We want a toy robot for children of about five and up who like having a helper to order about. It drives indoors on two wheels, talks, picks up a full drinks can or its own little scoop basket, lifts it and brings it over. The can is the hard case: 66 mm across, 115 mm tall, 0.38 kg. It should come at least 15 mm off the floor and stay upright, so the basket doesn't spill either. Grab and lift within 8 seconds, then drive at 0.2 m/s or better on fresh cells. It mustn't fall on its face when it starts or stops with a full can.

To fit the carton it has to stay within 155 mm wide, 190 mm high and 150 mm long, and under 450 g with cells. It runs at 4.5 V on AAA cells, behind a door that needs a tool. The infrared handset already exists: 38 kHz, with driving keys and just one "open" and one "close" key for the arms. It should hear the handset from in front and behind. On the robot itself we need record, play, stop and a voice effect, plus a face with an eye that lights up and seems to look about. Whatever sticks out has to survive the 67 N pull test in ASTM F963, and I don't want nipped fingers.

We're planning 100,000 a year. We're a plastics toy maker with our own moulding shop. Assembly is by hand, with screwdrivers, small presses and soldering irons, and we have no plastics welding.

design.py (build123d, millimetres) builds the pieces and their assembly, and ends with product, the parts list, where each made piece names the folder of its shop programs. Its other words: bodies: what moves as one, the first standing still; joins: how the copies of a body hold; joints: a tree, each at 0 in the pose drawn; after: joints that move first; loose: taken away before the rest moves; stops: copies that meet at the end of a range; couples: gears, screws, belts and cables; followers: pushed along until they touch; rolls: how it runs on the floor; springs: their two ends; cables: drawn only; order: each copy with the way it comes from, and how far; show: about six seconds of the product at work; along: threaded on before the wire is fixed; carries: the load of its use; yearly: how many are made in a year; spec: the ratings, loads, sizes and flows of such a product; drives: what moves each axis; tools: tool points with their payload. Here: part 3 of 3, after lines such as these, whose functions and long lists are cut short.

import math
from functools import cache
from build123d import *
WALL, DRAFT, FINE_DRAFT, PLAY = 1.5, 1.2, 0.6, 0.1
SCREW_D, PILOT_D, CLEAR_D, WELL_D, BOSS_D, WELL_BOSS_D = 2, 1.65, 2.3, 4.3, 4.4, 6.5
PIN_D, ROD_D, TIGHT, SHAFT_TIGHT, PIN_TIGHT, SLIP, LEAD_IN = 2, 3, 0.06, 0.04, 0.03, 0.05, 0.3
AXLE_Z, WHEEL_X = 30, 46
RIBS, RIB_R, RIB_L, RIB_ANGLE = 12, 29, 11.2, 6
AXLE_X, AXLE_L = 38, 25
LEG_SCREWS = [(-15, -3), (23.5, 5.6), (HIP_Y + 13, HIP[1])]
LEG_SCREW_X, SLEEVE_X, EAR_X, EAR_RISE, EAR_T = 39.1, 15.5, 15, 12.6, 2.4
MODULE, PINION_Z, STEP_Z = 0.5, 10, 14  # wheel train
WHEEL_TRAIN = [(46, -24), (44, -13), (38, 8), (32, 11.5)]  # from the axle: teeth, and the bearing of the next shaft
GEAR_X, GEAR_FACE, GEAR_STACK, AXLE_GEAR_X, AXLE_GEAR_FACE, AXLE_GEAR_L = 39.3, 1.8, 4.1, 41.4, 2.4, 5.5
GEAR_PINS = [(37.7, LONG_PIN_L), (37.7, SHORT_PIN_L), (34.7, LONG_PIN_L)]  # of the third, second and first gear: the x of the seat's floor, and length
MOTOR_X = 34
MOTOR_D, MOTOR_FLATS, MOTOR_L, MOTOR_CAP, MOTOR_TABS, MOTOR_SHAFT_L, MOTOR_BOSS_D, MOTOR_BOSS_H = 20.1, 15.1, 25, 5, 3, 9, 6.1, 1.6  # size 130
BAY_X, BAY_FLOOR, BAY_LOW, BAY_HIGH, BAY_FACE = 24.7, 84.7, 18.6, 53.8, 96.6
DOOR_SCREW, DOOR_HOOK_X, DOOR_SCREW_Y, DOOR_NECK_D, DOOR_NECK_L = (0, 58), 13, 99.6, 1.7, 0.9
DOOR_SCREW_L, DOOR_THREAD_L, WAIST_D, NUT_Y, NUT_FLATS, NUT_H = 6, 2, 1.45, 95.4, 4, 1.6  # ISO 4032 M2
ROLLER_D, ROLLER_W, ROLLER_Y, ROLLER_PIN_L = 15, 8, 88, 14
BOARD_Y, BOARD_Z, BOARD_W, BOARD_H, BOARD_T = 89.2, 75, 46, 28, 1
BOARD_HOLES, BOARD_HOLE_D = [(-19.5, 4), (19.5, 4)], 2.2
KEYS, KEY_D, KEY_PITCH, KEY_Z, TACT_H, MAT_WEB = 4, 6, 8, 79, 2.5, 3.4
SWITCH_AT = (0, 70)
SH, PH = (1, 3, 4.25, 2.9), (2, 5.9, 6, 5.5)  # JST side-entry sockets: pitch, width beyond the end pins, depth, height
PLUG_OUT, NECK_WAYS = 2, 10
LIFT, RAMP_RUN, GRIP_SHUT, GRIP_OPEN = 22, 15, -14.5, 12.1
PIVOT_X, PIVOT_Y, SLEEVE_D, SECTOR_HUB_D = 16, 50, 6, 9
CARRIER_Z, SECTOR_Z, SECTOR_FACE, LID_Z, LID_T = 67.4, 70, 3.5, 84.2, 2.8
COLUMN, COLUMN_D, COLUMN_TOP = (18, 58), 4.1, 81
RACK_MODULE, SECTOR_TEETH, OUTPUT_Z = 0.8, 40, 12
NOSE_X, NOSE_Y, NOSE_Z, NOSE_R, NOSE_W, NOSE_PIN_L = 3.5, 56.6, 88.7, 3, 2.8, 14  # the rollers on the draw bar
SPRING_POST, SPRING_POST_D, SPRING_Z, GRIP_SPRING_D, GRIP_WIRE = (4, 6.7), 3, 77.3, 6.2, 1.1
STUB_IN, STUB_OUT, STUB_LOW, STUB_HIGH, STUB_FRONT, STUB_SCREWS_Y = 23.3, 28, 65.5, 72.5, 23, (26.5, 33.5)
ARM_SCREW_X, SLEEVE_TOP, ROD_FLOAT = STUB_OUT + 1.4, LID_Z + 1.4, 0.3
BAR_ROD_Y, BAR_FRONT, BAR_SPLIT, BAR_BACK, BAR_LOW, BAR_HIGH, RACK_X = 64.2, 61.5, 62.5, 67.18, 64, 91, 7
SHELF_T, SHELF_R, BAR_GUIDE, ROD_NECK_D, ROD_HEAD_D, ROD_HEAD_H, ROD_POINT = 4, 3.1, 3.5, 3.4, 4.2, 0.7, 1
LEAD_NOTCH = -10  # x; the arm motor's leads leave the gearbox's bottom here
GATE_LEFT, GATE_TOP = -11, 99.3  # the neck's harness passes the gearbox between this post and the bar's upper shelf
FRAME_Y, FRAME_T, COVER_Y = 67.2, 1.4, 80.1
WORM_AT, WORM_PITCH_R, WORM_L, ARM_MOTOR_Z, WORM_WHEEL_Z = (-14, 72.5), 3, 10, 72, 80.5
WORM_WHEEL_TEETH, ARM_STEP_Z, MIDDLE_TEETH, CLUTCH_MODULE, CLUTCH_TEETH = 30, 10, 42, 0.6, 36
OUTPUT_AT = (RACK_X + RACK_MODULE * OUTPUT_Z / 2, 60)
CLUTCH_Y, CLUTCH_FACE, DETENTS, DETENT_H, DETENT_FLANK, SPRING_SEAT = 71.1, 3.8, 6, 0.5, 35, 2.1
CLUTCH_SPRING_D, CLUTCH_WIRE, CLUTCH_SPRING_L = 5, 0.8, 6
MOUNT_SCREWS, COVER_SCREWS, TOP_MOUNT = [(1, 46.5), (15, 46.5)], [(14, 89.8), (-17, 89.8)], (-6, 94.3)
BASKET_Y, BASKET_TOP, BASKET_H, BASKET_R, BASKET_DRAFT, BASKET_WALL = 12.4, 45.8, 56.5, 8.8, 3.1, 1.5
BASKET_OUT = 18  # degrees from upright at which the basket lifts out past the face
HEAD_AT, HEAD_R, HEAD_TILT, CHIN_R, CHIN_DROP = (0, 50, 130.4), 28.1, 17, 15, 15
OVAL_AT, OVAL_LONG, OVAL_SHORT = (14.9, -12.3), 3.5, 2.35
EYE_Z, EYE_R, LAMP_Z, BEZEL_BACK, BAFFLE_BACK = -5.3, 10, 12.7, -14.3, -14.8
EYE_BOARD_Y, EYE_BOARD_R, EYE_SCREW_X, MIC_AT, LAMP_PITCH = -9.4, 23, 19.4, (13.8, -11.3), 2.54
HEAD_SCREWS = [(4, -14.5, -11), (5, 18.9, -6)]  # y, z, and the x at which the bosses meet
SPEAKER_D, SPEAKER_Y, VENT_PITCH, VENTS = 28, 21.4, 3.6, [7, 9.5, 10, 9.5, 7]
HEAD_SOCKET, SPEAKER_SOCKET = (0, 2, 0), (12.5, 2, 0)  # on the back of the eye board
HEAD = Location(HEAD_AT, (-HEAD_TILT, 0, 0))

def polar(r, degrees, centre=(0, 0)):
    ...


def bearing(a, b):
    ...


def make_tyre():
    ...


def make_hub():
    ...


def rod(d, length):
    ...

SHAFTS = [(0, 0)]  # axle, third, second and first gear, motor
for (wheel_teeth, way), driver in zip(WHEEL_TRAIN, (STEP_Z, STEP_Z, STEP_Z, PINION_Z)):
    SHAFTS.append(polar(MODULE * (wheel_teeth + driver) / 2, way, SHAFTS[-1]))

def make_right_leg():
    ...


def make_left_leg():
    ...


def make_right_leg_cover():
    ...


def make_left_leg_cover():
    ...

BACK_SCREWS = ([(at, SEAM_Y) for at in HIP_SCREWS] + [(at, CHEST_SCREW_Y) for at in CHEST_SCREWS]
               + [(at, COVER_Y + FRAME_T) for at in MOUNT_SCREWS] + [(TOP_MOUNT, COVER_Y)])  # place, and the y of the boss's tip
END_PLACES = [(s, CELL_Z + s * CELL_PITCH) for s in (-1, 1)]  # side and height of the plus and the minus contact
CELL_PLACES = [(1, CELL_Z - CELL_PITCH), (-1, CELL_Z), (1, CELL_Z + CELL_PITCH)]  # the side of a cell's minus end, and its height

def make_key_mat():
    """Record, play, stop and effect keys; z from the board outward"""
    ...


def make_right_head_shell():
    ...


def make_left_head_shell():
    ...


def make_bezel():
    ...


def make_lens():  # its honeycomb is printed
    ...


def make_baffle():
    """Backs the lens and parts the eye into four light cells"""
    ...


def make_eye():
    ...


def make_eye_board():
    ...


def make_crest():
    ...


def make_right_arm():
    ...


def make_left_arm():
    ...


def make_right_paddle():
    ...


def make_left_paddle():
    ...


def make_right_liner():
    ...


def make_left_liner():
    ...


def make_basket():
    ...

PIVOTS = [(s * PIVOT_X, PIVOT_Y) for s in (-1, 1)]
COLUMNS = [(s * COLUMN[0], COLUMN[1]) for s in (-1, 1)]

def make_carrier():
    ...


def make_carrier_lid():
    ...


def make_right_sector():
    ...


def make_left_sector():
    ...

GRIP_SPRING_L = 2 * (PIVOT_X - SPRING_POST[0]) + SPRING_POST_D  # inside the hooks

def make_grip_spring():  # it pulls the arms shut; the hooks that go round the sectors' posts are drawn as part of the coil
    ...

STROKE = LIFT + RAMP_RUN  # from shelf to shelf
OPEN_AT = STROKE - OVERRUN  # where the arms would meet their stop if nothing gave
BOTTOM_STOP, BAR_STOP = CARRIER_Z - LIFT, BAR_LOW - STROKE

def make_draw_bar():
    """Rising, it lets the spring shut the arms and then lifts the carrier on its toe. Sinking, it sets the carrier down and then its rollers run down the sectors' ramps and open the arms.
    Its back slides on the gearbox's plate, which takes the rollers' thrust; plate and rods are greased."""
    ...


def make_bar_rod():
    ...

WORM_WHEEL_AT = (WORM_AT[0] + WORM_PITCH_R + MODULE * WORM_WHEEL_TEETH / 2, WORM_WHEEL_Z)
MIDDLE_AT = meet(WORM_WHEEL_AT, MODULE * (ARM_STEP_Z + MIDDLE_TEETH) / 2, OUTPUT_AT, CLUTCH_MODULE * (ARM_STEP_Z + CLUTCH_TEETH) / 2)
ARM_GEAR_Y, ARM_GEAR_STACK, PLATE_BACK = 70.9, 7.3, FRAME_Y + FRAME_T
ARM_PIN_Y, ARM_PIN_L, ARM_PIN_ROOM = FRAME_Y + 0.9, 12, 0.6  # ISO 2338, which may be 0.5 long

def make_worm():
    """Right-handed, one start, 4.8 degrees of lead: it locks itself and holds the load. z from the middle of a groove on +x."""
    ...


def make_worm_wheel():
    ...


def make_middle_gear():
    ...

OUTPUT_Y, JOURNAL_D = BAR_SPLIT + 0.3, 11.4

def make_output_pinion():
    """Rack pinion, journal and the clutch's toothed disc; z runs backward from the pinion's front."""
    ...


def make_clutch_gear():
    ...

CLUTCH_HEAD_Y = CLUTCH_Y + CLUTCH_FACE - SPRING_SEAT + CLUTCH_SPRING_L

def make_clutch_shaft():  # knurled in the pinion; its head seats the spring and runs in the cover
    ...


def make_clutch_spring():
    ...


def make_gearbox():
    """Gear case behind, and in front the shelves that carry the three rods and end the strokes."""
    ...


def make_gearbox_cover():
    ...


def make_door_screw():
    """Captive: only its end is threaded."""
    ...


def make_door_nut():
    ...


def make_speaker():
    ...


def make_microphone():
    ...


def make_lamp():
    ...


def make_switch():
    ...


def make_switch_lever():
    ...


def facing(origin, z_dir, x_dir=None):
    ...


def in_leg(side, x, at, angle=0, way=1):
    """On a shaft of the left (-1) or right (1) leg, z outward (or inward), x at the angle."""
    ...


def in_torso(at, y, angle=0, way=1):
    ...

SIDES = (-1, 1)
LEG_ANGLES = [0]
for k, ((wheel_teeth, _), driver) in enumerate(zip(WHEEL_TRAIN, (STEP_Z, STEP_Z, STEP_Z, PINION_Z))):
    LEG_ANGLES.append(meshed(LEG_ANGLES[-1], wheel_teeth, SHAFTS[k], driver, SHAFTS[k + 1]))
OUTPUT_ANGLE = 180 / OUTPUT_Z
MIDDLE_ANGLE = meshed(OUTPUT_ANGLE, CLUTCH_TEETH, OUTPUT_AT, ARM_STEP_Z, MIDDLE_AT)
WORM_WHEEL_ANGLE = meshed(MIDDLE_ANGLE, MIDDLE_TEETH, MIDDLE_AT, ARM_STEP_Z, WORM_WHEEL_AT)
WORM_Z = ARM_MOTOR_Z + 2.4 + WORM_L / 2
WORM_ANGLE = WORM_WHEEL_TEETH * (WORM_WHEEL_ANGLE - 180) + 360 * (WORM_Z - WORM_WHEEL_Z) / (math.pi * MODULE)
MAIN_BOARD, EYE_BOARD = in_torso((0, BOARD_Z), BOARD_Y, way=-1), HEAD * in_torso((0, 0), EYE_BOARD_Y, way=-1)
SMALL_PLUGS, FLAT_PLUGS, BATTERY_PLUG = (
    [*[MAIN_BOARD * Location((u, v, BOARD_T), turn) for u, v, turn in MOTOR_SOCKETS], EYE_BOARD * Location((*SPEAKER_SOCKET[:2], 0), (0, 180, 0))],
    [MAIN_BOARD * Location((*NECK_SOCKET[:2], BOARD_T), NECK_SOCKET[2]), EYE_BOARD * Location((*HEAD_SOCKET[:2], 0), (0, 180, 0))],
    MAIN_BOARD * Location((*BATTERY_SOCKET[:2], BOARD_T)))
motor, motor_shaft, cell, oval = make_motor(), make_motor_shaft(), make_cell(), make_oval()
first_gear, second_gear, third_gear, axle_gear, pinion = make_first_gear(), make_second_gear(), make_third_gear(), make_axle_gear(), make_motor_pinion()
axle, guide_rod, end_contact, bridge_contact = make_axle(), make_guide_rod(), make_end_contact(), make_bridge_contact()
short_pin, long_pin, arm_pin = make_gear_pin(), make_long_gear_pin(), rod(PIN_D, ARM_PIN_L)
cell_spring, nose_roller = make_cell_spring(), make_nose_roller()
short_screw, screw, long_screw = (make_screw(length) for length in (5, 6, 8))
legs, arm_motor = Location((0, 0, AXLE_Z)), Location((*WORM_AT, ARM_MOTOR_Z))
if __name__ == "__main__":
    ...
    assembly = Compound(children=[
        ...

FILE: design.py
        in_torso((0, KEY_Z), BOARD_Y) * make_key_mat(),  # Key mat-1
        in_torso(SWITCH_AT, BOARD_Y) * make_switch(),  # Switch-1
        in_torso(SWITCH_AT, BOARD_Y) * make_switch_lever(),  # Switch lever-1
        legs * make_left_leg(),  # Left leg-1
        legs * make_right_leg(),  # Right leg-1
        legs * make_left_leg_cover(),  # Left leg cover-1
        legs * make_right_leg_cover(),  # Right leg cover-1
        *[in_leg(s, WHEEL_X, (0, 0), -RIB_ANGLE) * make_tyre() for s in SIDES],  # Tyre
        *[in_leg(s, WHEEL_X, (0, 0), -RIB_ANGLE) * make_hub() for s in SIDES],  # Hub
        *[in_leg(s, AXLE_X, (0, 0)) * axle for s in SIDES],  # Axle
        *[in_leg(s, AXLE_GEAR_X, SHAFTS[0], LEG_ANGLES[0]) * axle_gear for s in SIDES],  # Axle gear
        *[in_leg(s, GEAR_X, SHAFTS[1], LEG_ANGLES[1]) * third_gear for s in SIDES],  # Third gear
        *[in_leg(s, GEAR_X + GEAR_STACK, SHAFTS[2], LEG_ANGLES[2], -1) * second_gear for s in SIDES],  # Second gear
        *[in_leg(s, GEAR_X, SHAFTS[3], LEG_ANGLES[3]) * first_gear for s in SIDES],  # First gear
        *[in_leg(s, GEAR_X - 1, SHAFTS[4], LEG_ANGLES[4]) * pinion for s in SIDES],  # Motor pinion
        *[in_leg(s, GEAR_PINS[k][0], SHAFTS[k + 1]) * long_pin for s in SIDES for k in (0, 2)],  # Long gear pin
        *[in_leg(s, GEAR_PINS[1][0], SHAFTS[2]) * short_pin for s in SIDES],  # Gear pin
        *[place * motor for place in (*[in_leg(s, MOTOR_X, SHAFTS[4]) for s in SIDES], arm_motor)],  # Motor
        *[place * motor_shaft for place in (*[in_leg(s, MOTOR_X, SHAFTS[4]) for s in SIDES], arm_motor)],  # Motor shaft
        Location() * make_gearbox(),  # Gearbox-1
        Location() * make_gearbox_cover(),  # Gearbox cover-1
        Location((*WORM_AT, WORM_Z), (0, 0, WORM_ANGLE)) * make_worm(),  # Worm-1
        in_torso(WORM_WHEEL_AT, ARM_GEAR_Y, WORM_WHEEL_ANGLE) * make_worm_wheel(),  # Worm wheel-1
        in_torso(MIDDLE_AT, ARM_GEAR_Y + ARM_GEAR_STACK, MIDDLE_ANGLE, -1) * make_middle_gear(),  # Middle gear-1
        *[in_torso(at, ARM_PIN_Y) * arm_pin for at in (WORM_WHEEL_AT, MIDDLE_AT)],  # Arm gear pin
        in_torso(OUTPUT_AT, CLUTCH_Y, OUTPUT_ANGLE) * make_clutch_gear(),  # Clutch gear-1
        in_torso(OUTPUT_AT, OUTPUT_Y, OUTPUT_ANGLE) * make_output_pinion(),  # Output pinion-1
        in_torso(OUTPUT_AT, OUTPUT_Y) * make_clutch_shaft(),  # Clutch shaft-1
        in_torso(OUTPUT_AT, CLUTCH_HEAD_Y - CLUTCH_SPRING_L) * make_clutch_spring(),  # Clutch spring-1
        Location() * make_draw_bar(),  # Draw bar-1
        *[facing((s * NOSE_X, NOSE_Y, NOSE_Z), (1, 0, 0)) * nose_roller for s in SIDES],  # Nose roller
        facing((-NOSE_PIN_L / 2, NOSE_Y, NOSE_Z), (1, 0, 0)) * rod(PIN_D, NOSE_PIN_L),  # Nose pin-1
        Location((0, BAR_ROD_Y, BAR_STOP - SHELF_T)) * make_bar_rod(),  # Bar rod-1
        *[Location((*at, BOTTOM_STOP - SHELF_T)) * guide_rod for at in PIVOTS],  # Guide rod
        Location() * make_carrier(),  # Carrier-1
        Location() * make_carrier_lid(),  # Carrier lid-1
        Location(PIVOTS[0]) * make_left_sector(),  # Left sector-1
        Location(PIVOTS[1]) * make_right_sector(),  # Right sector-1
        facing((-GRIP_SPRING_L / 2, PIVOT_Y - SPRING_POST[1], SPRING_Z), (1, 0, 0)) * make_grip_spring(),  # Grip spring-1
        Location() * make_left_arm(),  # Left arm-1
        Location() * make_right_arm(),  # Right arm-1
        Location() * make_left_paddle(),  # Left paddle-1
        Location() * make_right_paddle(),  # Right paddle-1
        Location() * make_left_liner(),  # Left liner-1
        Location() * make_right_liner(),  # Right liner-1
        Location((0, BASKET_Y, LIFT)) * make_basket(),  # Basket-1
        HEAD * make_left_head_shell(),  # Left head shell-1
        HEAD * make_right_head_shell(),  # Right head shell-1
        HEAD * make_crest(),  # Crest-1
        HEAD * make_bezel(),  # Bezel-1
        HEAD * make_lens(),  # Lens-1
        *[HEAD * Rot(0, angle, 0) * oval for angle in (180 + 2 * bearing((0, 0), OVAL_AT), 0)],  # Oval
        HEAD * make_baffle(),  # Baffle-1
        HEAD * make_eye(),  # Eye-1
        EYE_BOARD * make_eye_board(),  # Eye board-1
        EYE_BOARD * Pos(-MIC_AT[0], MIC_AT[1], BOARD_T) * make_microphone(),  # Microphone-1
        EYE_BOARD * Pos(0, LAMP_Z, 5.5) * make_lamp(),  # Lamp-1
        HEAD * in_torso((0, 0), SPEAKER_Y, 180) * make_speaker(),  # Speaker-1
        *[in_leg(s, LEG_SCREW_X, at, way=-1) * short_screw for s in SIDES for at in LEG_SCREWS],  # Leg screw
        *[facing((s * ARM_SCREW_X, y, (STUB_LOW + STUB_HIGH) / 2), (s, 0, 0)) * screw for s in SIDES for y in STUB_SCREWS_Y],  # Arm screw
        *[in_torso(at, tip + 1.4) * long_screw for at, tip in BACK_SCREWS],  # Torso screw
        *[in_torso(at, COVER_Y + FRAME_T) * screw for at in COVER_SCREWS],  # Gearbox screw
        *[Location((*at, COLUMN_TOP + 1.4)) * screw for at in COLUMNS],  # Lid screw
        *[in_torso((u, BOARD_Z + v), BOARD_Y - BOARD_T, way=-1) * short_screw for u, v in BOARD_HOLES],  # Board screw
        in_torso(DOOR_SCREW, DOOR_SCREW_Y) * make_door_screw(),  # Door screw-1
        in_torso(DOOR_SCREW, NUT_Y - NUT_H) * make_door_nut(),  # Door nut-1
        *[EYE_BOARD * facing((s * EYE_SCREW_X, 0, 0), (0, 0, -1)) * screw for s in SIDES],  # Eye screw
        *[HEAD * facing((x + 1.4, y, z), (1, 0, 0)) * long_screw for y, z, x in HEAD_SCREWS],  # Head screw
    ])

WHITE, GREEN, GREY, BLUE, NATURAL = "#f1efec plastic", "#9bcb3c plastic", "#8b9496 plastic", "#45bfee plastic", "#f4f1e4 plastic"
POM = "acetal (POM)"
MADE = [
    ("ABS", WHITE, "Belly, Left leg, Right leg, Left leg cover, Right leg cover, Hub, Left arm, Right arm, Left head shell, Right head shell, Bezel, Battery door"),
    ("ABS", GREEN, "Chest, Back shell"),
    ("ABS", "#9298a6 plastic", "Collar"),
    ("ABS", "#565c62 plastic", "Hip cover, Gearbox, Gearbox cover"),
    ("ABS", "#33383c plastic", "Baffle"),
    ("TPE", GREEN, "Crest, Left paddle, Right paddle"),
    ("TPE", GREY, "Tyre, Left liner, Right liner"),
    ("PP", BLUE, "Basket"),
    ("PC", "clear", "Lens"),
    ("PC", "#2b2d2e plastic", "Oval, Rear window"),
    ("PC", "#2fc4c4 plastic", "Eye"),
    ("silicone", GREY, "Key mat"),
    (POM, NATURAL, "Motor pinion, First gear, Second gear, Third gear, Axle gear, Worm, Middle gear, Output pinion, Draw bar, Carrier, Carrier lid, Roller, Nose roller"),
    ("PA6", "#e8dcc0 plastic", "Worm wheel, Clutch gear"),
    ("PA6-GF30", "#dcdad2 plastic", "Left sector, Right sector"),
    ("cold-heading steel C10C", "nickel", "Axle, Clutch shaft, Guide rod, Bar rod, Gear pin, Long gear pin"),
    ("spring steel", "steel", "Grip spring, Clutch spring"),
    ("spring steel", "nickel", "Cell spring"),
    ("steel DC01", "nickel", "End contact, Bridge contact"),
    ("FR4", "green", "Main board, Eye board"),
]
MOTOR_NAME, SWITCH_NAME = "small brushed DC motor 130, 6 V, 12500 rpm, knurled shaft", "slide switch SPDT, 8.6 x 4.4, 2 mm travel, lever 4"
PIECES = {name: {"folder": name.lower().replace(" ", "_"), "material": material, "finish": finish} for material, finish, names in MADE for name in names.split(", ")}
for name in ("End contact", "Bridge contact"):
    PIECES[name]["set"] = True

PIECES |= {
    "Motor": {"bought": MOTOR_NAME, "material": "steel", "finish": "zinc steel", "grams": 16.6},
    "Motor shaft": {"bought": MOTOR_NAME, "material": "steel", "finish": "steel", "grams": 0.27},
    "Switch": {"bought": SWITCH_NAME, "material": "zinc steel", "finish": "zinc steel", "grams": 0.37},
    "Switch lever": {"bought": SWITCH_NAME, "material": "pom", "finish": "black plastic", "grams": 0.04},
    "Speaker": {"bought": "loudspeaker, 28 mm mylar cone, 32 ohm, 0.5 W", "material": "zinc steel", "finish": "zinc steel", "grams": 5.5},
    "Microphone": {"bought": "electret microphone, 4 mm, surface mount, -42 dB", "material": "aluminium", "finish": "aluminium", "grams": 0.1},
    "Lamp": {"bought": "white LED 3 mm, 20 mA", "material": "epoxy", "finish": "#fff8e6 plastic", "grams": 0.15},
    "Cell": {"bought": "CELL AAA", "grams": 11.5},
    "Door screw": {"bought": "captive pan head screw M2 x 6, cross recess, waisted shank", "material": "steel", "finish": "nickel", "grams": 0.23,
                   "threads": [{"male": True, "d": SCREW_D, "pitch": 0.4, "from": [0, 0, DOOR_THREAD_L - DOOR_SCREW_L], "to": [0, 0, -DOOR_SCREW_L]}]},
    "Door nut": {"bought": "ISO4032 M2"},
    **{f"{name} {part}": {"bought": f"{kind}, keyed, side entry, socket with plug", "material": "PA6", "finish": "#f4efdc plastic", "grams": grams}
       for name, kind, grams in (("Small", "JST SH connector, 2 ways, 1 A", 0.05), ("Flat", "JST SH connector, 10 ways, 1 A", 0.15), ("Battery", "JST PH connector, 2 ways, 2 A", 0.25)) for part in ("socket", "plug")},
    **{name: {"bought": f"ISO2338 2x{length}"} for name, length in (("Arm gear pin", ARM_PIN_L), ("Nose pin", NOSE_PIN_L), ("Roller pin", ROLLER_PIN_L))},
    **{f"{name} screw": {"bought": f"TAPPING 2x{length}"} for length, names in ((5, "Leg Board"), (6, "Arm Gearbox Lid Eye"), (8, "Torso Head")) for name in names.split()},
}

X, Y, Z = [1, 0, 0], [0, 1, 0], [0, 0, 1]
LEFT, FRONT, DOWN = [-1, 0, 0], [0, -1, 0], [0, 0, -1]
HEAD_BACK, HEAD_FRONT, HEAD_DOWN = (list((Rot(-HEAD_TILT, 0, 0) * Pos(*way)).position) for way in (Y, FRONT, DOWN))
BASKET_WAY = [0, *polar(1, 90 + BASKET_OUT)]
BOTH = [(1, -1, "left"), (2, 1, "right")]  # copy, side, name
TRAIN = [("wheel", "Axle gear"), ("third gear", "Third gear"), ("second gear", "Second gear"), ("first gear", "First gear"), ("rotor", "Motor pinion")]
ARM_TRAIN = [  # body and joint, the gear that drives it, its own gear, shaft, ratio
    ("output", "Draw bar-1", "Output pinion-1", OUTPUT_AT, math.degrees(2 / (RACK_MODULE * OUTPUT_Z))),
    ("middle gear", "Clutch gear-1", "Middle gear-1", MIDDLE_AT, -CLUTCH_TEETH / ARM_STEP_Z),
    ("worm wheel", "Middle gear-1", "Worm wheel-1", WORM_WHEEL_AT, -MIDDLE_TEETH / ARM_STEP_Z)]
CAN_AT, CAN_KG = [0, -20, LIFT + 58], 0.38  # the middle of a full 66 x 115 drinks can, lifted in the paddles' hollows
BAR_RATED, BAR_SLIP, BAR_SPEED = 21, 45, 10  # opening the arms takes 21 N and lifting the can 13; the motor would stall at 82 N, or at 56 on half-used cells
SPRUNG_CONTACTS = [("Cell spring-1", "Bridge contact-2"), ("Cell spring-2", "Bridge contact-1"), ("Cell spring-3", "End contact-2")]
SLOT_Y, WIRE_D, NECK_WIRE_D, SUPPLY_D = (COVER_Y + FRAME_T + BAY_FLOOR - WALL) / 2, 0.8, 0.7, 1.1  # the leads rise between gearbox and battery bay


def copies(name, *numbers):
    return [f"{name}-{k}" for k in numbers or (1,)]


def put(what, way=None, travel=40, **more):
    return {"put": [what] if isinstance(what, str) else what, **({"from": way, "travel": travel} if way else {}), **more}


def leg_steps(k, side, name):
    out, back, name = [side, 0, 0], [-side, 0, 0], name.title()
    return [
        {"group": f"{name} axle", "steps": [put(f"Axle-{k}"), put(f"Axle gear-{k}", back, 15)]},
        {"group": f"{name} wheel", "steps": [put(f"Tyre-{k}"), put(f"Hub-{k}", out, 30)]},
        {"group": f"{name} leg", "steps": [
            put(f"{name} leg-1"), put([f"Motor-{k}", f"Motor shaft-{k}"], back), put(f"Motor pinion-{k}", out, 15),
            put([f"Gear pin-{k}", *copies("Long gear pin", 2 * k - 1, 2 * k)], out, 15), put([f"First gear-{k}", f"Third gear-{k}"], out, 15), put(f"Second gear-{k}", out, 15),
            put(f"@{name} axle", out, 15), put(f"{name} leg cover-1", out), put(copies("Leg screw", 3 * k - 2, 3 * k - 1, 3 * k), back, 20), put(f"@{name} wheel", out)]},
        {"group": f"{name} arm", "steps": [put(f"{name} arm-1"), put(f"{name} paddle-1", in_place="poured"), put(f"{name} liner-1", in_place="poured")]}]  # both are injected over the arm


def lead(colour, d, *points):
    return {"d": d, "finish": f"{colour} plastic", "through": [["torso", list(at), list(way)] for at, way in points]}


def plug_end(place, series, u=0, out=-1):
    """Where a lead enters (-1) or leaves (1) a plug, and its way."""
    at = (place * Pos(u, -PLUG_OUT, series[3] / 2)).position
    return at, ((place * Pos(u, -PLUG_OUT - 1, series[3] / 2)).position - at) * out


def up_the_slot(x, z, place, series, pole):
    return [((x, SLOT_Y, z), Z), ((x, SLOT_Y, BAY_HIGH + WALL), Z), plug_end(place, series, pole * series[0] / 2)]


def in_head(at, way):
    return (HEAD * Pos(*at)).position, (Rot(-HEAD_TILT, 0, 0) * Pos(*way)).position


def wheel_lead(side, pole, x):
    """From the front (-1) or rear (1) tab of a wheel motor, along the bottom under the rack's guard, round a loop and up to the main board."""
    tab, y, z = side * (MOTOR_X - MOTOR_L - 1.5), SHAFTS[-1][0] + pole * MOTOR_D / 3, AXLE_Z + SHAFTS[-1][1]
    floor, lane = 11 + pole * 0.6, side * 5 + pole * 0.5
    start = [((tab, y, z - 1), DOWN), ((tab, y + 7, floor), Y), ((lane, 69, floor + 1), Y), ((lane, 75.5, 19), Z)]
    loop = [((lane, 80, 30), Z), ((lane, 75.5, 37), FRONT), ((lane + 1.5, 71, 30), DOWN), ((x + 2, 76, 22), Y)]
    return [*start, *loop, *up_the_slot(x, 30, SMALL_PLUGS[side > 0], SH, pole)]


def arm_lead(pole, x):
    """From a tab of the arm's motor, through the notch in the gearbox's bottom, round a loop and up to the main board."""
    start = [((WORM_AT[0] + pole * MOTOR_D / 3, WORM_AT[1] + 1, 45), Y), ((x, COVER_Y - 1.7, 42), DOWN)]
    return [*start, ((x, 71.5, 30), DOWN), ((x, 76.5, 20), Y), *up_the_slot(x, 30, SMALL_PLUGS[2], SH, pole)]


def neck_lead(x):
    """One core of the harness that runs through the gate on the gearbox and up through the neck; its slack lies in the head."""
    gate = (GATE_LEFT - SHELF_R - 0.2) / 2 + 0.75 * x
    return [plug_end(FLAT_PLUGS[0], SH, -x, 1), ((x + 0.5, 81, 97.6), [-0.8, -1, 0.1]), ((gate, 69, 98.4), FRONT), ((gate, 61, 98.4), FRONT), ((x, 54, 105), Z), ((x, 55, 113), Z),
            in_head((x, 11.5, -9), Z), in_head((x, 7.5, 10), FRONT), in_head((x, 3, 2), DOWN), in_head((x, -2, -6), FRONT), plug_end(FLAT_PLUGS[1], SH, -x)]


product = {
    "name": "Toy robot",
    "yearly": 100000,
    "pieces": PIECES,
    "bodies": {
        "torso": ["Back shell-1"],
        **{f"{name} wheel": [f"{piece}-{k}" for piece in ("Tyre", "Hub", "Axle", "Axle gear")] for k, _, name in BOTH},
        **{f"{name} {body}": [f"{piece}-{k}"] for k, _, name in BOTH for body, piece in TRAIN[1:4]},
        **{f"{name} rotor": [f"Motor shaft-{k}", f"Motor pinion-{k}"] for k, _, name in BOTH},
        "arm rotor": ["Motor shaft-3", "Worm-1"],
        "worm wheel": ["Worm wheel-1"],
        "middle gear": ["Middle gear-1"],
        "output": ["Output pinion-1", "Clutch gear-1", "Clutch shaft-1", "Clutch spring-1"],  # they turn as one until the clutch slips
        "draw bar": ["Draw bar-1", "Nose pin-1"],
        "carrier": ["Carrier-1", "Carrier lid-1", *copies("Lid screw", 1, 2), "Grip spring-1"],  # the spring hangs between the sectors
        **{f"{name} arm": [*[f"{name.title()} {piece}-1" for piece in ("sector", "arm", "paddle", "liner")], *copies("Arm screw", 2 * k - 1, 2 * k)] for k, _, name in BOTH},
        **{f"{name} nose": [f"Nose roller-{k}"] for k, _, name in BOTH},
        "basket": ["Basket-1"],
        "roller": ["Roller-1"],
        "switch lever": ["Switch lever-1"]},
    "joins": [
        *[[f"{a}-{k}", f"{b}-{k}", "press"] for k in (1, 2) for a, b in (("Hub", "Axle"), ("Axle gear", "Axle"), ("Motor pinion", "Motor shaft"))],
        *[[f"Tyre-{k}", f"Hub-{k}", "snap"] for k in (1, 2)],
        *[[f"{name} {soft}-1", f"{name} arm-1", "overmould"] for name in ("Left", "Right") for soft in ("paddle", "liner")],
        ["Worm-1", "Motor shaft-3", "press"], ["Clutch shaft-1", "Output pinion-1", "press"], ["Nose pin-1", "Draw bar-1", "press"], ["Roller pin-1", "Back shell-1", "snap"],
        *[[copy, f"{name.title()} leg-1", "press"] for k, _, name in BOTH for copy in (f"Gear pin-{k}", *copies("Long gear pin", 2 * k - 1, 2 * k))],
        ["Door nut-1", "Back shell-1", "press"],
        *[[copy, "Back shell-1", "stake"] for copy in (*copies("End contact", 1, 2), *copies("Bridge contact", 1, 2))],
        *[[spring, plate, "solder"] for spring, plate in SPRUNG_CONTACTS],
        *[[copy, "Gearbox-1", "press"] for copy in (*copies("Guide rod", 1, 2), "Bar rod-1")],
        *[[copy, "Main board-1", "solder"] for copy in ("Switch-1", "Battery socket-1", "Flat socket-1", *copies("Small socket", 1, 2, 3))],
        *[[copy, "Eye board-1", "solder"] for copy in ("Lamp-1", "Microphone-1", "Flat socket-2", "Small socket-4")]],
    "joints": [
        *[{"name": f"{name} {body}", "type": "hinge", "on": "torso", "moves": f"{name} {body}", "at": [side * GEAR_X, y, AXLE_Z + z], "axis": X} for _, side, name in BOTH for (body, _), (y, z) in zip(TRAIN, SHAFTS)],
        {"name": "draw", "type": "slide", "on": "torso", "moves": "draw bar", "at": [0, BAR_ROD_Y, BAR_LOW], "axis": Z, "range": [-OPEN_AT, 0]},  # the overrun moves no link further
        *[{"name": body, "type": "hinge", "on": "torso", "moves": body, "at": [x, ARM_GEAR_Y, z], "axis": Y} for body, _, _, (x, z), _ in ARM_TRAIN],
        {"name": "arm rotor", "type": "hinge", "on": "torso", "moves": "arm rotor", "at": [*WORM_AT, ARM_MOTOR_Z], "axis": Z},
        {"name": "lift", "type": "slide", "on": "torso", "moves": "carrier", "at": [*PIVOTS[1], CARRIER_Z], "axis": Z, "range": [-LIFT, 0]},
        *[{"name": f"{name} grip", "type": "hinge", "on": "carrier", "moves": f"{name} arm", "at": [side * PIVOT_X, PIVOT_Y, SECTOR_Z], "axis": [0, 0, side], "range": [GRIP_SHUT, GRIP_OPEN]} for _, side, name in BOTH],
        *[{"name": f"{name} nose", "type": "hinge", "on": "draw bar", "moves": f"{name} nose", "at": [side * NOSE_X, NOSE_Y, NOSE_Z], "axis": X} for _, side, name in BOTH],
        # The basket is no link: the paddles hold it by friction, and it stays on the floor when they open
        {"name": "basket", "type": "slide", "on": "carrier", "moves": "basket", "at": [0, BASKET_Y, LIFT], "axis": BASKET_WAY, "range": [0, 78], "loose": True, "after": {"draw": -OPEN_AT}},
        {"name": "roller", "type": "hinge", "on": "torso", "moves": "roller", "at": [0, ROLLER_Y, ROLLER_D / 2], "axis": X},
        {"name": "power", "type": "slide", "on": "torso", "moves": "switch lever", "at": [SWITCH_AT[0], BOARD_Y, SWITCH_AT[1]], "axis": X, "range": [0, 2]}],
    "stops": [
        {"joint": "draw", "at": 0, "between": ["Draw bar-1", "Gearbox-1"]}, {"joint": "draw", "at": -OPEN_AT, "between": ["Nose roller-2", "Right sector-1"]},
        {"joint": "right grip", "at": GRIP_OPEN, "between": ["Right sector-1", "Carrier-1"]}],
    "couples": [
        *[{"follows": f"{name} {fast}", "drive": f"{name} {slow}", "ratio": -count / driver, "between": [f"{pinion}-{k}", f"{wheel}-{k}"]}
          for k, _, name in BOTH for (slow, wheel), (fast, pinion), (count, _), driver in zip(TRAIN, TRAIN[1:], WHEEL_TRAIN, (STEP_Z, STEP_Z, STEP_Z, PINION_Z))],
        *[{"follows": body, "drive": slow, "ratio": ratio, "between": [own, other]} for slow, (body, other, own, _, ratio) in zip(("draw", "output", "middle gear"), ARM_TRAIN)],
        {"follows": "arm rotor", "drive": "worm wheel", "ratio": -WORM_WHEEL_TEETH, "between": ["Worm-1", "Worm wheel-1"]},
        {"follows": "left grip", "drive": "right grip", "ratio": 1, "between": ["Left sector-1", "Right sector-1"]}],
    "followers": [
        {"joint": "lift", "between": ["Carrier-1", "Draw bar-1"], "toward": -1},  # by its weight, and by the ramps' slope while the rollers bear on them
        {"joint": "right grip", "between": ["Right sector-1", "Nose roller-2", "Basket-1"], "toward": -1}],
    "springs": [{"copy": "Grip spring-1", "from": ["left arm", [-GRIP_SPRING_L / 2, PIVOT_Y - SPRING_POST[1], SPRING_Z]], "to": ["right arm", [GRIP_SPRING_L / 2, PIVOT_Y - SPRING_POST[1], SPRING_Z]]}],
    "rolls": {"along": FRONT, "wheels": [["left wheel", "Tyre-1"], ["right wheel", "Tyre-2"], ["roller", "Roller-1"]]},
    "drives": [
        *[{"joint": f"{name} wheel", "by": [f"Motor-{k}", f"Motor shaft-{k}"], "rated": 0.04, "peak": 0.16, "speed": 620} for k, _, name in BOTH],
        {"joint": "draw", "by": ["Motor-3", "Motor shaft-3"], "rated": BAR_RATED, "peak": BAR_SLIP, "speed": BAR_SPEED}],  # the clutch sets the peak
    "tools": [{"on": "Right paddle-1", "at": CAN_AT, "payload_kg": CAN_KG}],  # both paddles share it
    "carries": [{"on": ["Left paddle-1", "Right paddle-1"], "newtons": round(9.81 * CAN_KG, 1)}],
    # Rails: three AAA cells give 4.5 V through the battery lead, a resettable fuse (holds 1.6 A, trips at 2.8 A), a guard against reversed cells and the load switch that the slide switch works.
    #   4.5 V: three transistor bridges (0.2 A a motor running, 0.8 A stalled), the eye board (0.2 A: speaker, lamps, microphone, infrared receiver) and a 3.3 V regulator (0.1 A) for controller and sound memory.
    #   Wheel motors: a bridge each (4 A transistors), by the red and black (left) or orange and brown (right) leads. Arm motor: the third, by the yellow and blue leads. Speaker: a transistor on the eye board, by the white leads.
    #   The ten-core harness takes 4.5 V, five lamp lines, sound out, microphone and infrared signal through the neck. Switching off cuts all three motors; there are no brakes or encoders.
    #   The bridges return through a 0.1 ohm shunt. The controller cuts the motors after 0.05 s at over 0.35 A a running wheel motor, or 0.26 A for the arm motor (26 N on the draw bar): after a start's surge, before the clutch clicks over.
    #   The arm motor runs only while the wheels stand. After a cut the controller eases the bar off its stop, or backs it off if that happens in mid-stroke.
    #   It ramps the wheels' speed over half a second, 0.65 m/s2, which is half of what would lift the tail with a full can. A second infrared receiver on the main board looks backward.
    #   Each lead has a loop of slack, so that gearbox, legs and head can lie beside the back shell while they are plugged in.
    "cables": [
        lead("red", SUPPLY_D, ((2.4 - BAY_X, SLOT_Y, END_PLACES[0][1]), [1, 0, -1]), ((-12, SLOT_Y, 19.5), X), ((2, SLOT_Y, 19.5), X), *up_the_slot(8, 31, BATTERY_PLUG, PH, -1)),  # pin 1
        lead("black", SUPPLY_D, ((BAY_X - 2.4, SLOT_Y, END_PLACES[1][1]), Z), plug_end(BATTERY_PLUG, PH, PH[0] / 2)),
        *[lead(colour, WIRE_D, *wheel_lead(side, pole, x + pole * 0.5)) for side, x, colours in ((-1, -7.5, ("red", "black")), (1, -4.8, ("orange", "brown"))) for pole, colour in zip((-1, 1), colours)],
        *[lead(colour, WIRE_D, *arm_lead(pole, LEAD_NOTCH + pole * 0.5)) for pole, colour in ((-1, "yellow"), (1, "blue"))],
        *[lead(colour, NECK_WIRE_D, *neck_lead((NECK_WAYS - 1) / 2 - k)) for k, colour in enumerate(["red", "black"] + ["grey"] * (NECK_WAYS - 2))],
        *[lead("white", WIRE_D, plug_end(SMALL_PLUGS[3], SH, -pole / 2, 1), in_head((SPEAKER_SOCKET[0] + pole / 2, -2, -6), Y), in_head((pole * 1.5, SPEAKER_Y - 3.8, -8.8), Y)) for pole in (-1, 1)]],
    "order": [
        *[step for both in BOTH for step in leg_steps(*both)],
        {"group": "clutch", "steps": [put("Output pinion-1"), put("Clutch gear-1", Y, 15), put("Clutch spring-1", Y, 15), put("Clutch shaft-1", Y, 25)]},
        {"group": "arm motor", "steps": [put(["Motor-3", "Motor shaft-3"]), put("Worm-1", Z, 15)]},
        {"group": "draw bar", "steps": [put("Draw bar-1"), put(copies("Nose roller", 1, 2), FRONT, 10), put("Nose pin-1", X, 20)]},
        {"group": "carrier", "steps": [put("Carrier-1"), put("Left sector-1", Z, 25), put("Right sector-1", Z, 25), put("Grip spring-1", Z, 15), put("Carrier lid-1", Z, 15), put(copies("Lid screw", 1, 2), Z, 15)]},
        {"group": "gearbox", "steps": [
            put("Gearbox-1"), put(copies("Arm gear pin", 1, 2), Y, 20), put("@arm motor", Y, 25), put("Worm wheel-1", Y, 20), put("@clutch", Y, 25), put("Middle gear-1", Y, 20),
            put("Gearbox cover-1", Y, 20), put(copies("Gearbox screw", 1, 2), Y, 15), put("@draw bar", FRONT, 30), put("Bar rod-1", Z, 80), put("@carrier", FRONT), put(copies("Guide rod", 1, 2), Z, 60)]},
        {"group": "main board", "steps": [put("Main board-1"), put(["Switch-1", "Switch lever-1"], Y, 10), put(["Battery socket-1", "Flat socket-1", *copies("Small socket", 1, 2, 3)], FRONT, 10)]},
        {"group": "eye board", "steps": [put("Eye board-1"), put(["Lamp-1", "Microphone-1"], HEAD_FRONT, 15), put(["Flat socket-2", "Small socket-4"], HEAD_BACK, 10)]},
        {"group": "face", "steps": [
            put("Bezel-1"), put("Lens-1", HEAD_BACK, 25), put(copies("Oval", 1, 2), HEAD_BACK, 25), put("Eye-1", HEAD_BACK, 25), put("Baffle-1", HEAD_BACK, 25), put("@eye board", HEAD_BACK, 25),
            put(copies("Eye screw", 1, 2), HEAD_BACK, 15), put(["Flat plug-2", "Small plug-4"], HEAD_DOWN, 8)]},
        {"group": "head", "steps": [
            put("Left head shell-1"), put("@face", X, 60), put("Speaker-1", X), put("Crest-1", X), put("Collar-1", X, 60), put("Right head shell-1", X, 60), put(copies("Head screw", 1, 2), X)]},
        *[{"group": f"contact {k}", "steps": [put(plate), put(spring, [-side, 0, 0], 10)]} for k, ((spring, plate), (side, _)) in enumerate(zip(SPRUNG_CONTACTS, CELL_PLACES), 1)],
        put("Back shell-1"), put("Door nut-1", FRONT, 60), put("End contact-1", Y, 25), *[put(f"@contact {k}", Y, 25) for k in (1, 2, 3)],
        {"group": "roller", "steps": [put("Roller pin-1"), put("Roller-1", X, 15)]}, put("@roller", Y, 25),
        put(["Key mat-1", "Rear window-1"], FRONT, 60), put("@main board", FRONT, 60), put(copies("Board screw", 1, 2), FRONT, 50),
        put(["Battery plug-1", *copies("Small plug", 1, 2, 3)], path=[[0, 0, -5.2], [0, -50, 0]]), put("Flat plug-1", path=[[0, 0, 4], [0, -50, 0]]),
        put("@gearbox", FRONT, 70), put(copies("Torso screw", 7, 8, 9), Y, 30), put("@Left leg", FRONT, 60), put("@Right leg", FRONT, 60), put("@head", FRONT, 60),
        {"group": "front", "steps": [put("Hip cover-1"), put("Belly-1", Z, 25)]}, put("@front", FRONT, 80), put(copies("Torso screw", 1, 2, 3, 4), Y, 60), put("Chest-1", FRONT, 50), put(copies("Torso screw", 5, 6), Y, 60),
        *[put(f"@{name.title()} arm", path=[[3 * side, 0, 0], [0, -80, 0]]) for _, side, name in BOTH], put(copies("Arm screw", 1, 2), LEFT, 15), put(copies("Arm screw", 3, 4), X, 15),
        put(copies("Cell", 1, 2, 3), Y, 20), put("Battery door-1", path=[[0, 0, 1.2], [0, 20, 0]]), put("Door screw-1", Y, 15), put("Basket-1", BASKET_WAY, 78)],
    "show": [
        {"light": True, "seconds": 0.4}, {"move": {"roll": 120}, "seconds": 1}, {"move": {"draw": -OPEN_AT}, "seconds": STROKE / BAR_SPEED}, {"move": {"draw": 0}, "seconds": STROKE / BAR_SPEED}, {"move": {"roll": 0}, "seconds": 1}],
    "spec": {"grams": 320, "volts": 4.5, "work": [{"drive": "draw", "by": "motor", "out": "lift", "travel": LIFT, "newtons": 4, "rated": BAR_RATED},
                                                  {"drive": "draw", "by": "motor", "out": "right grip", "travel": GRIP_OPEN - GRIP_SHUT, "newtons": 790, "rated": BAR_RATED}]},
}
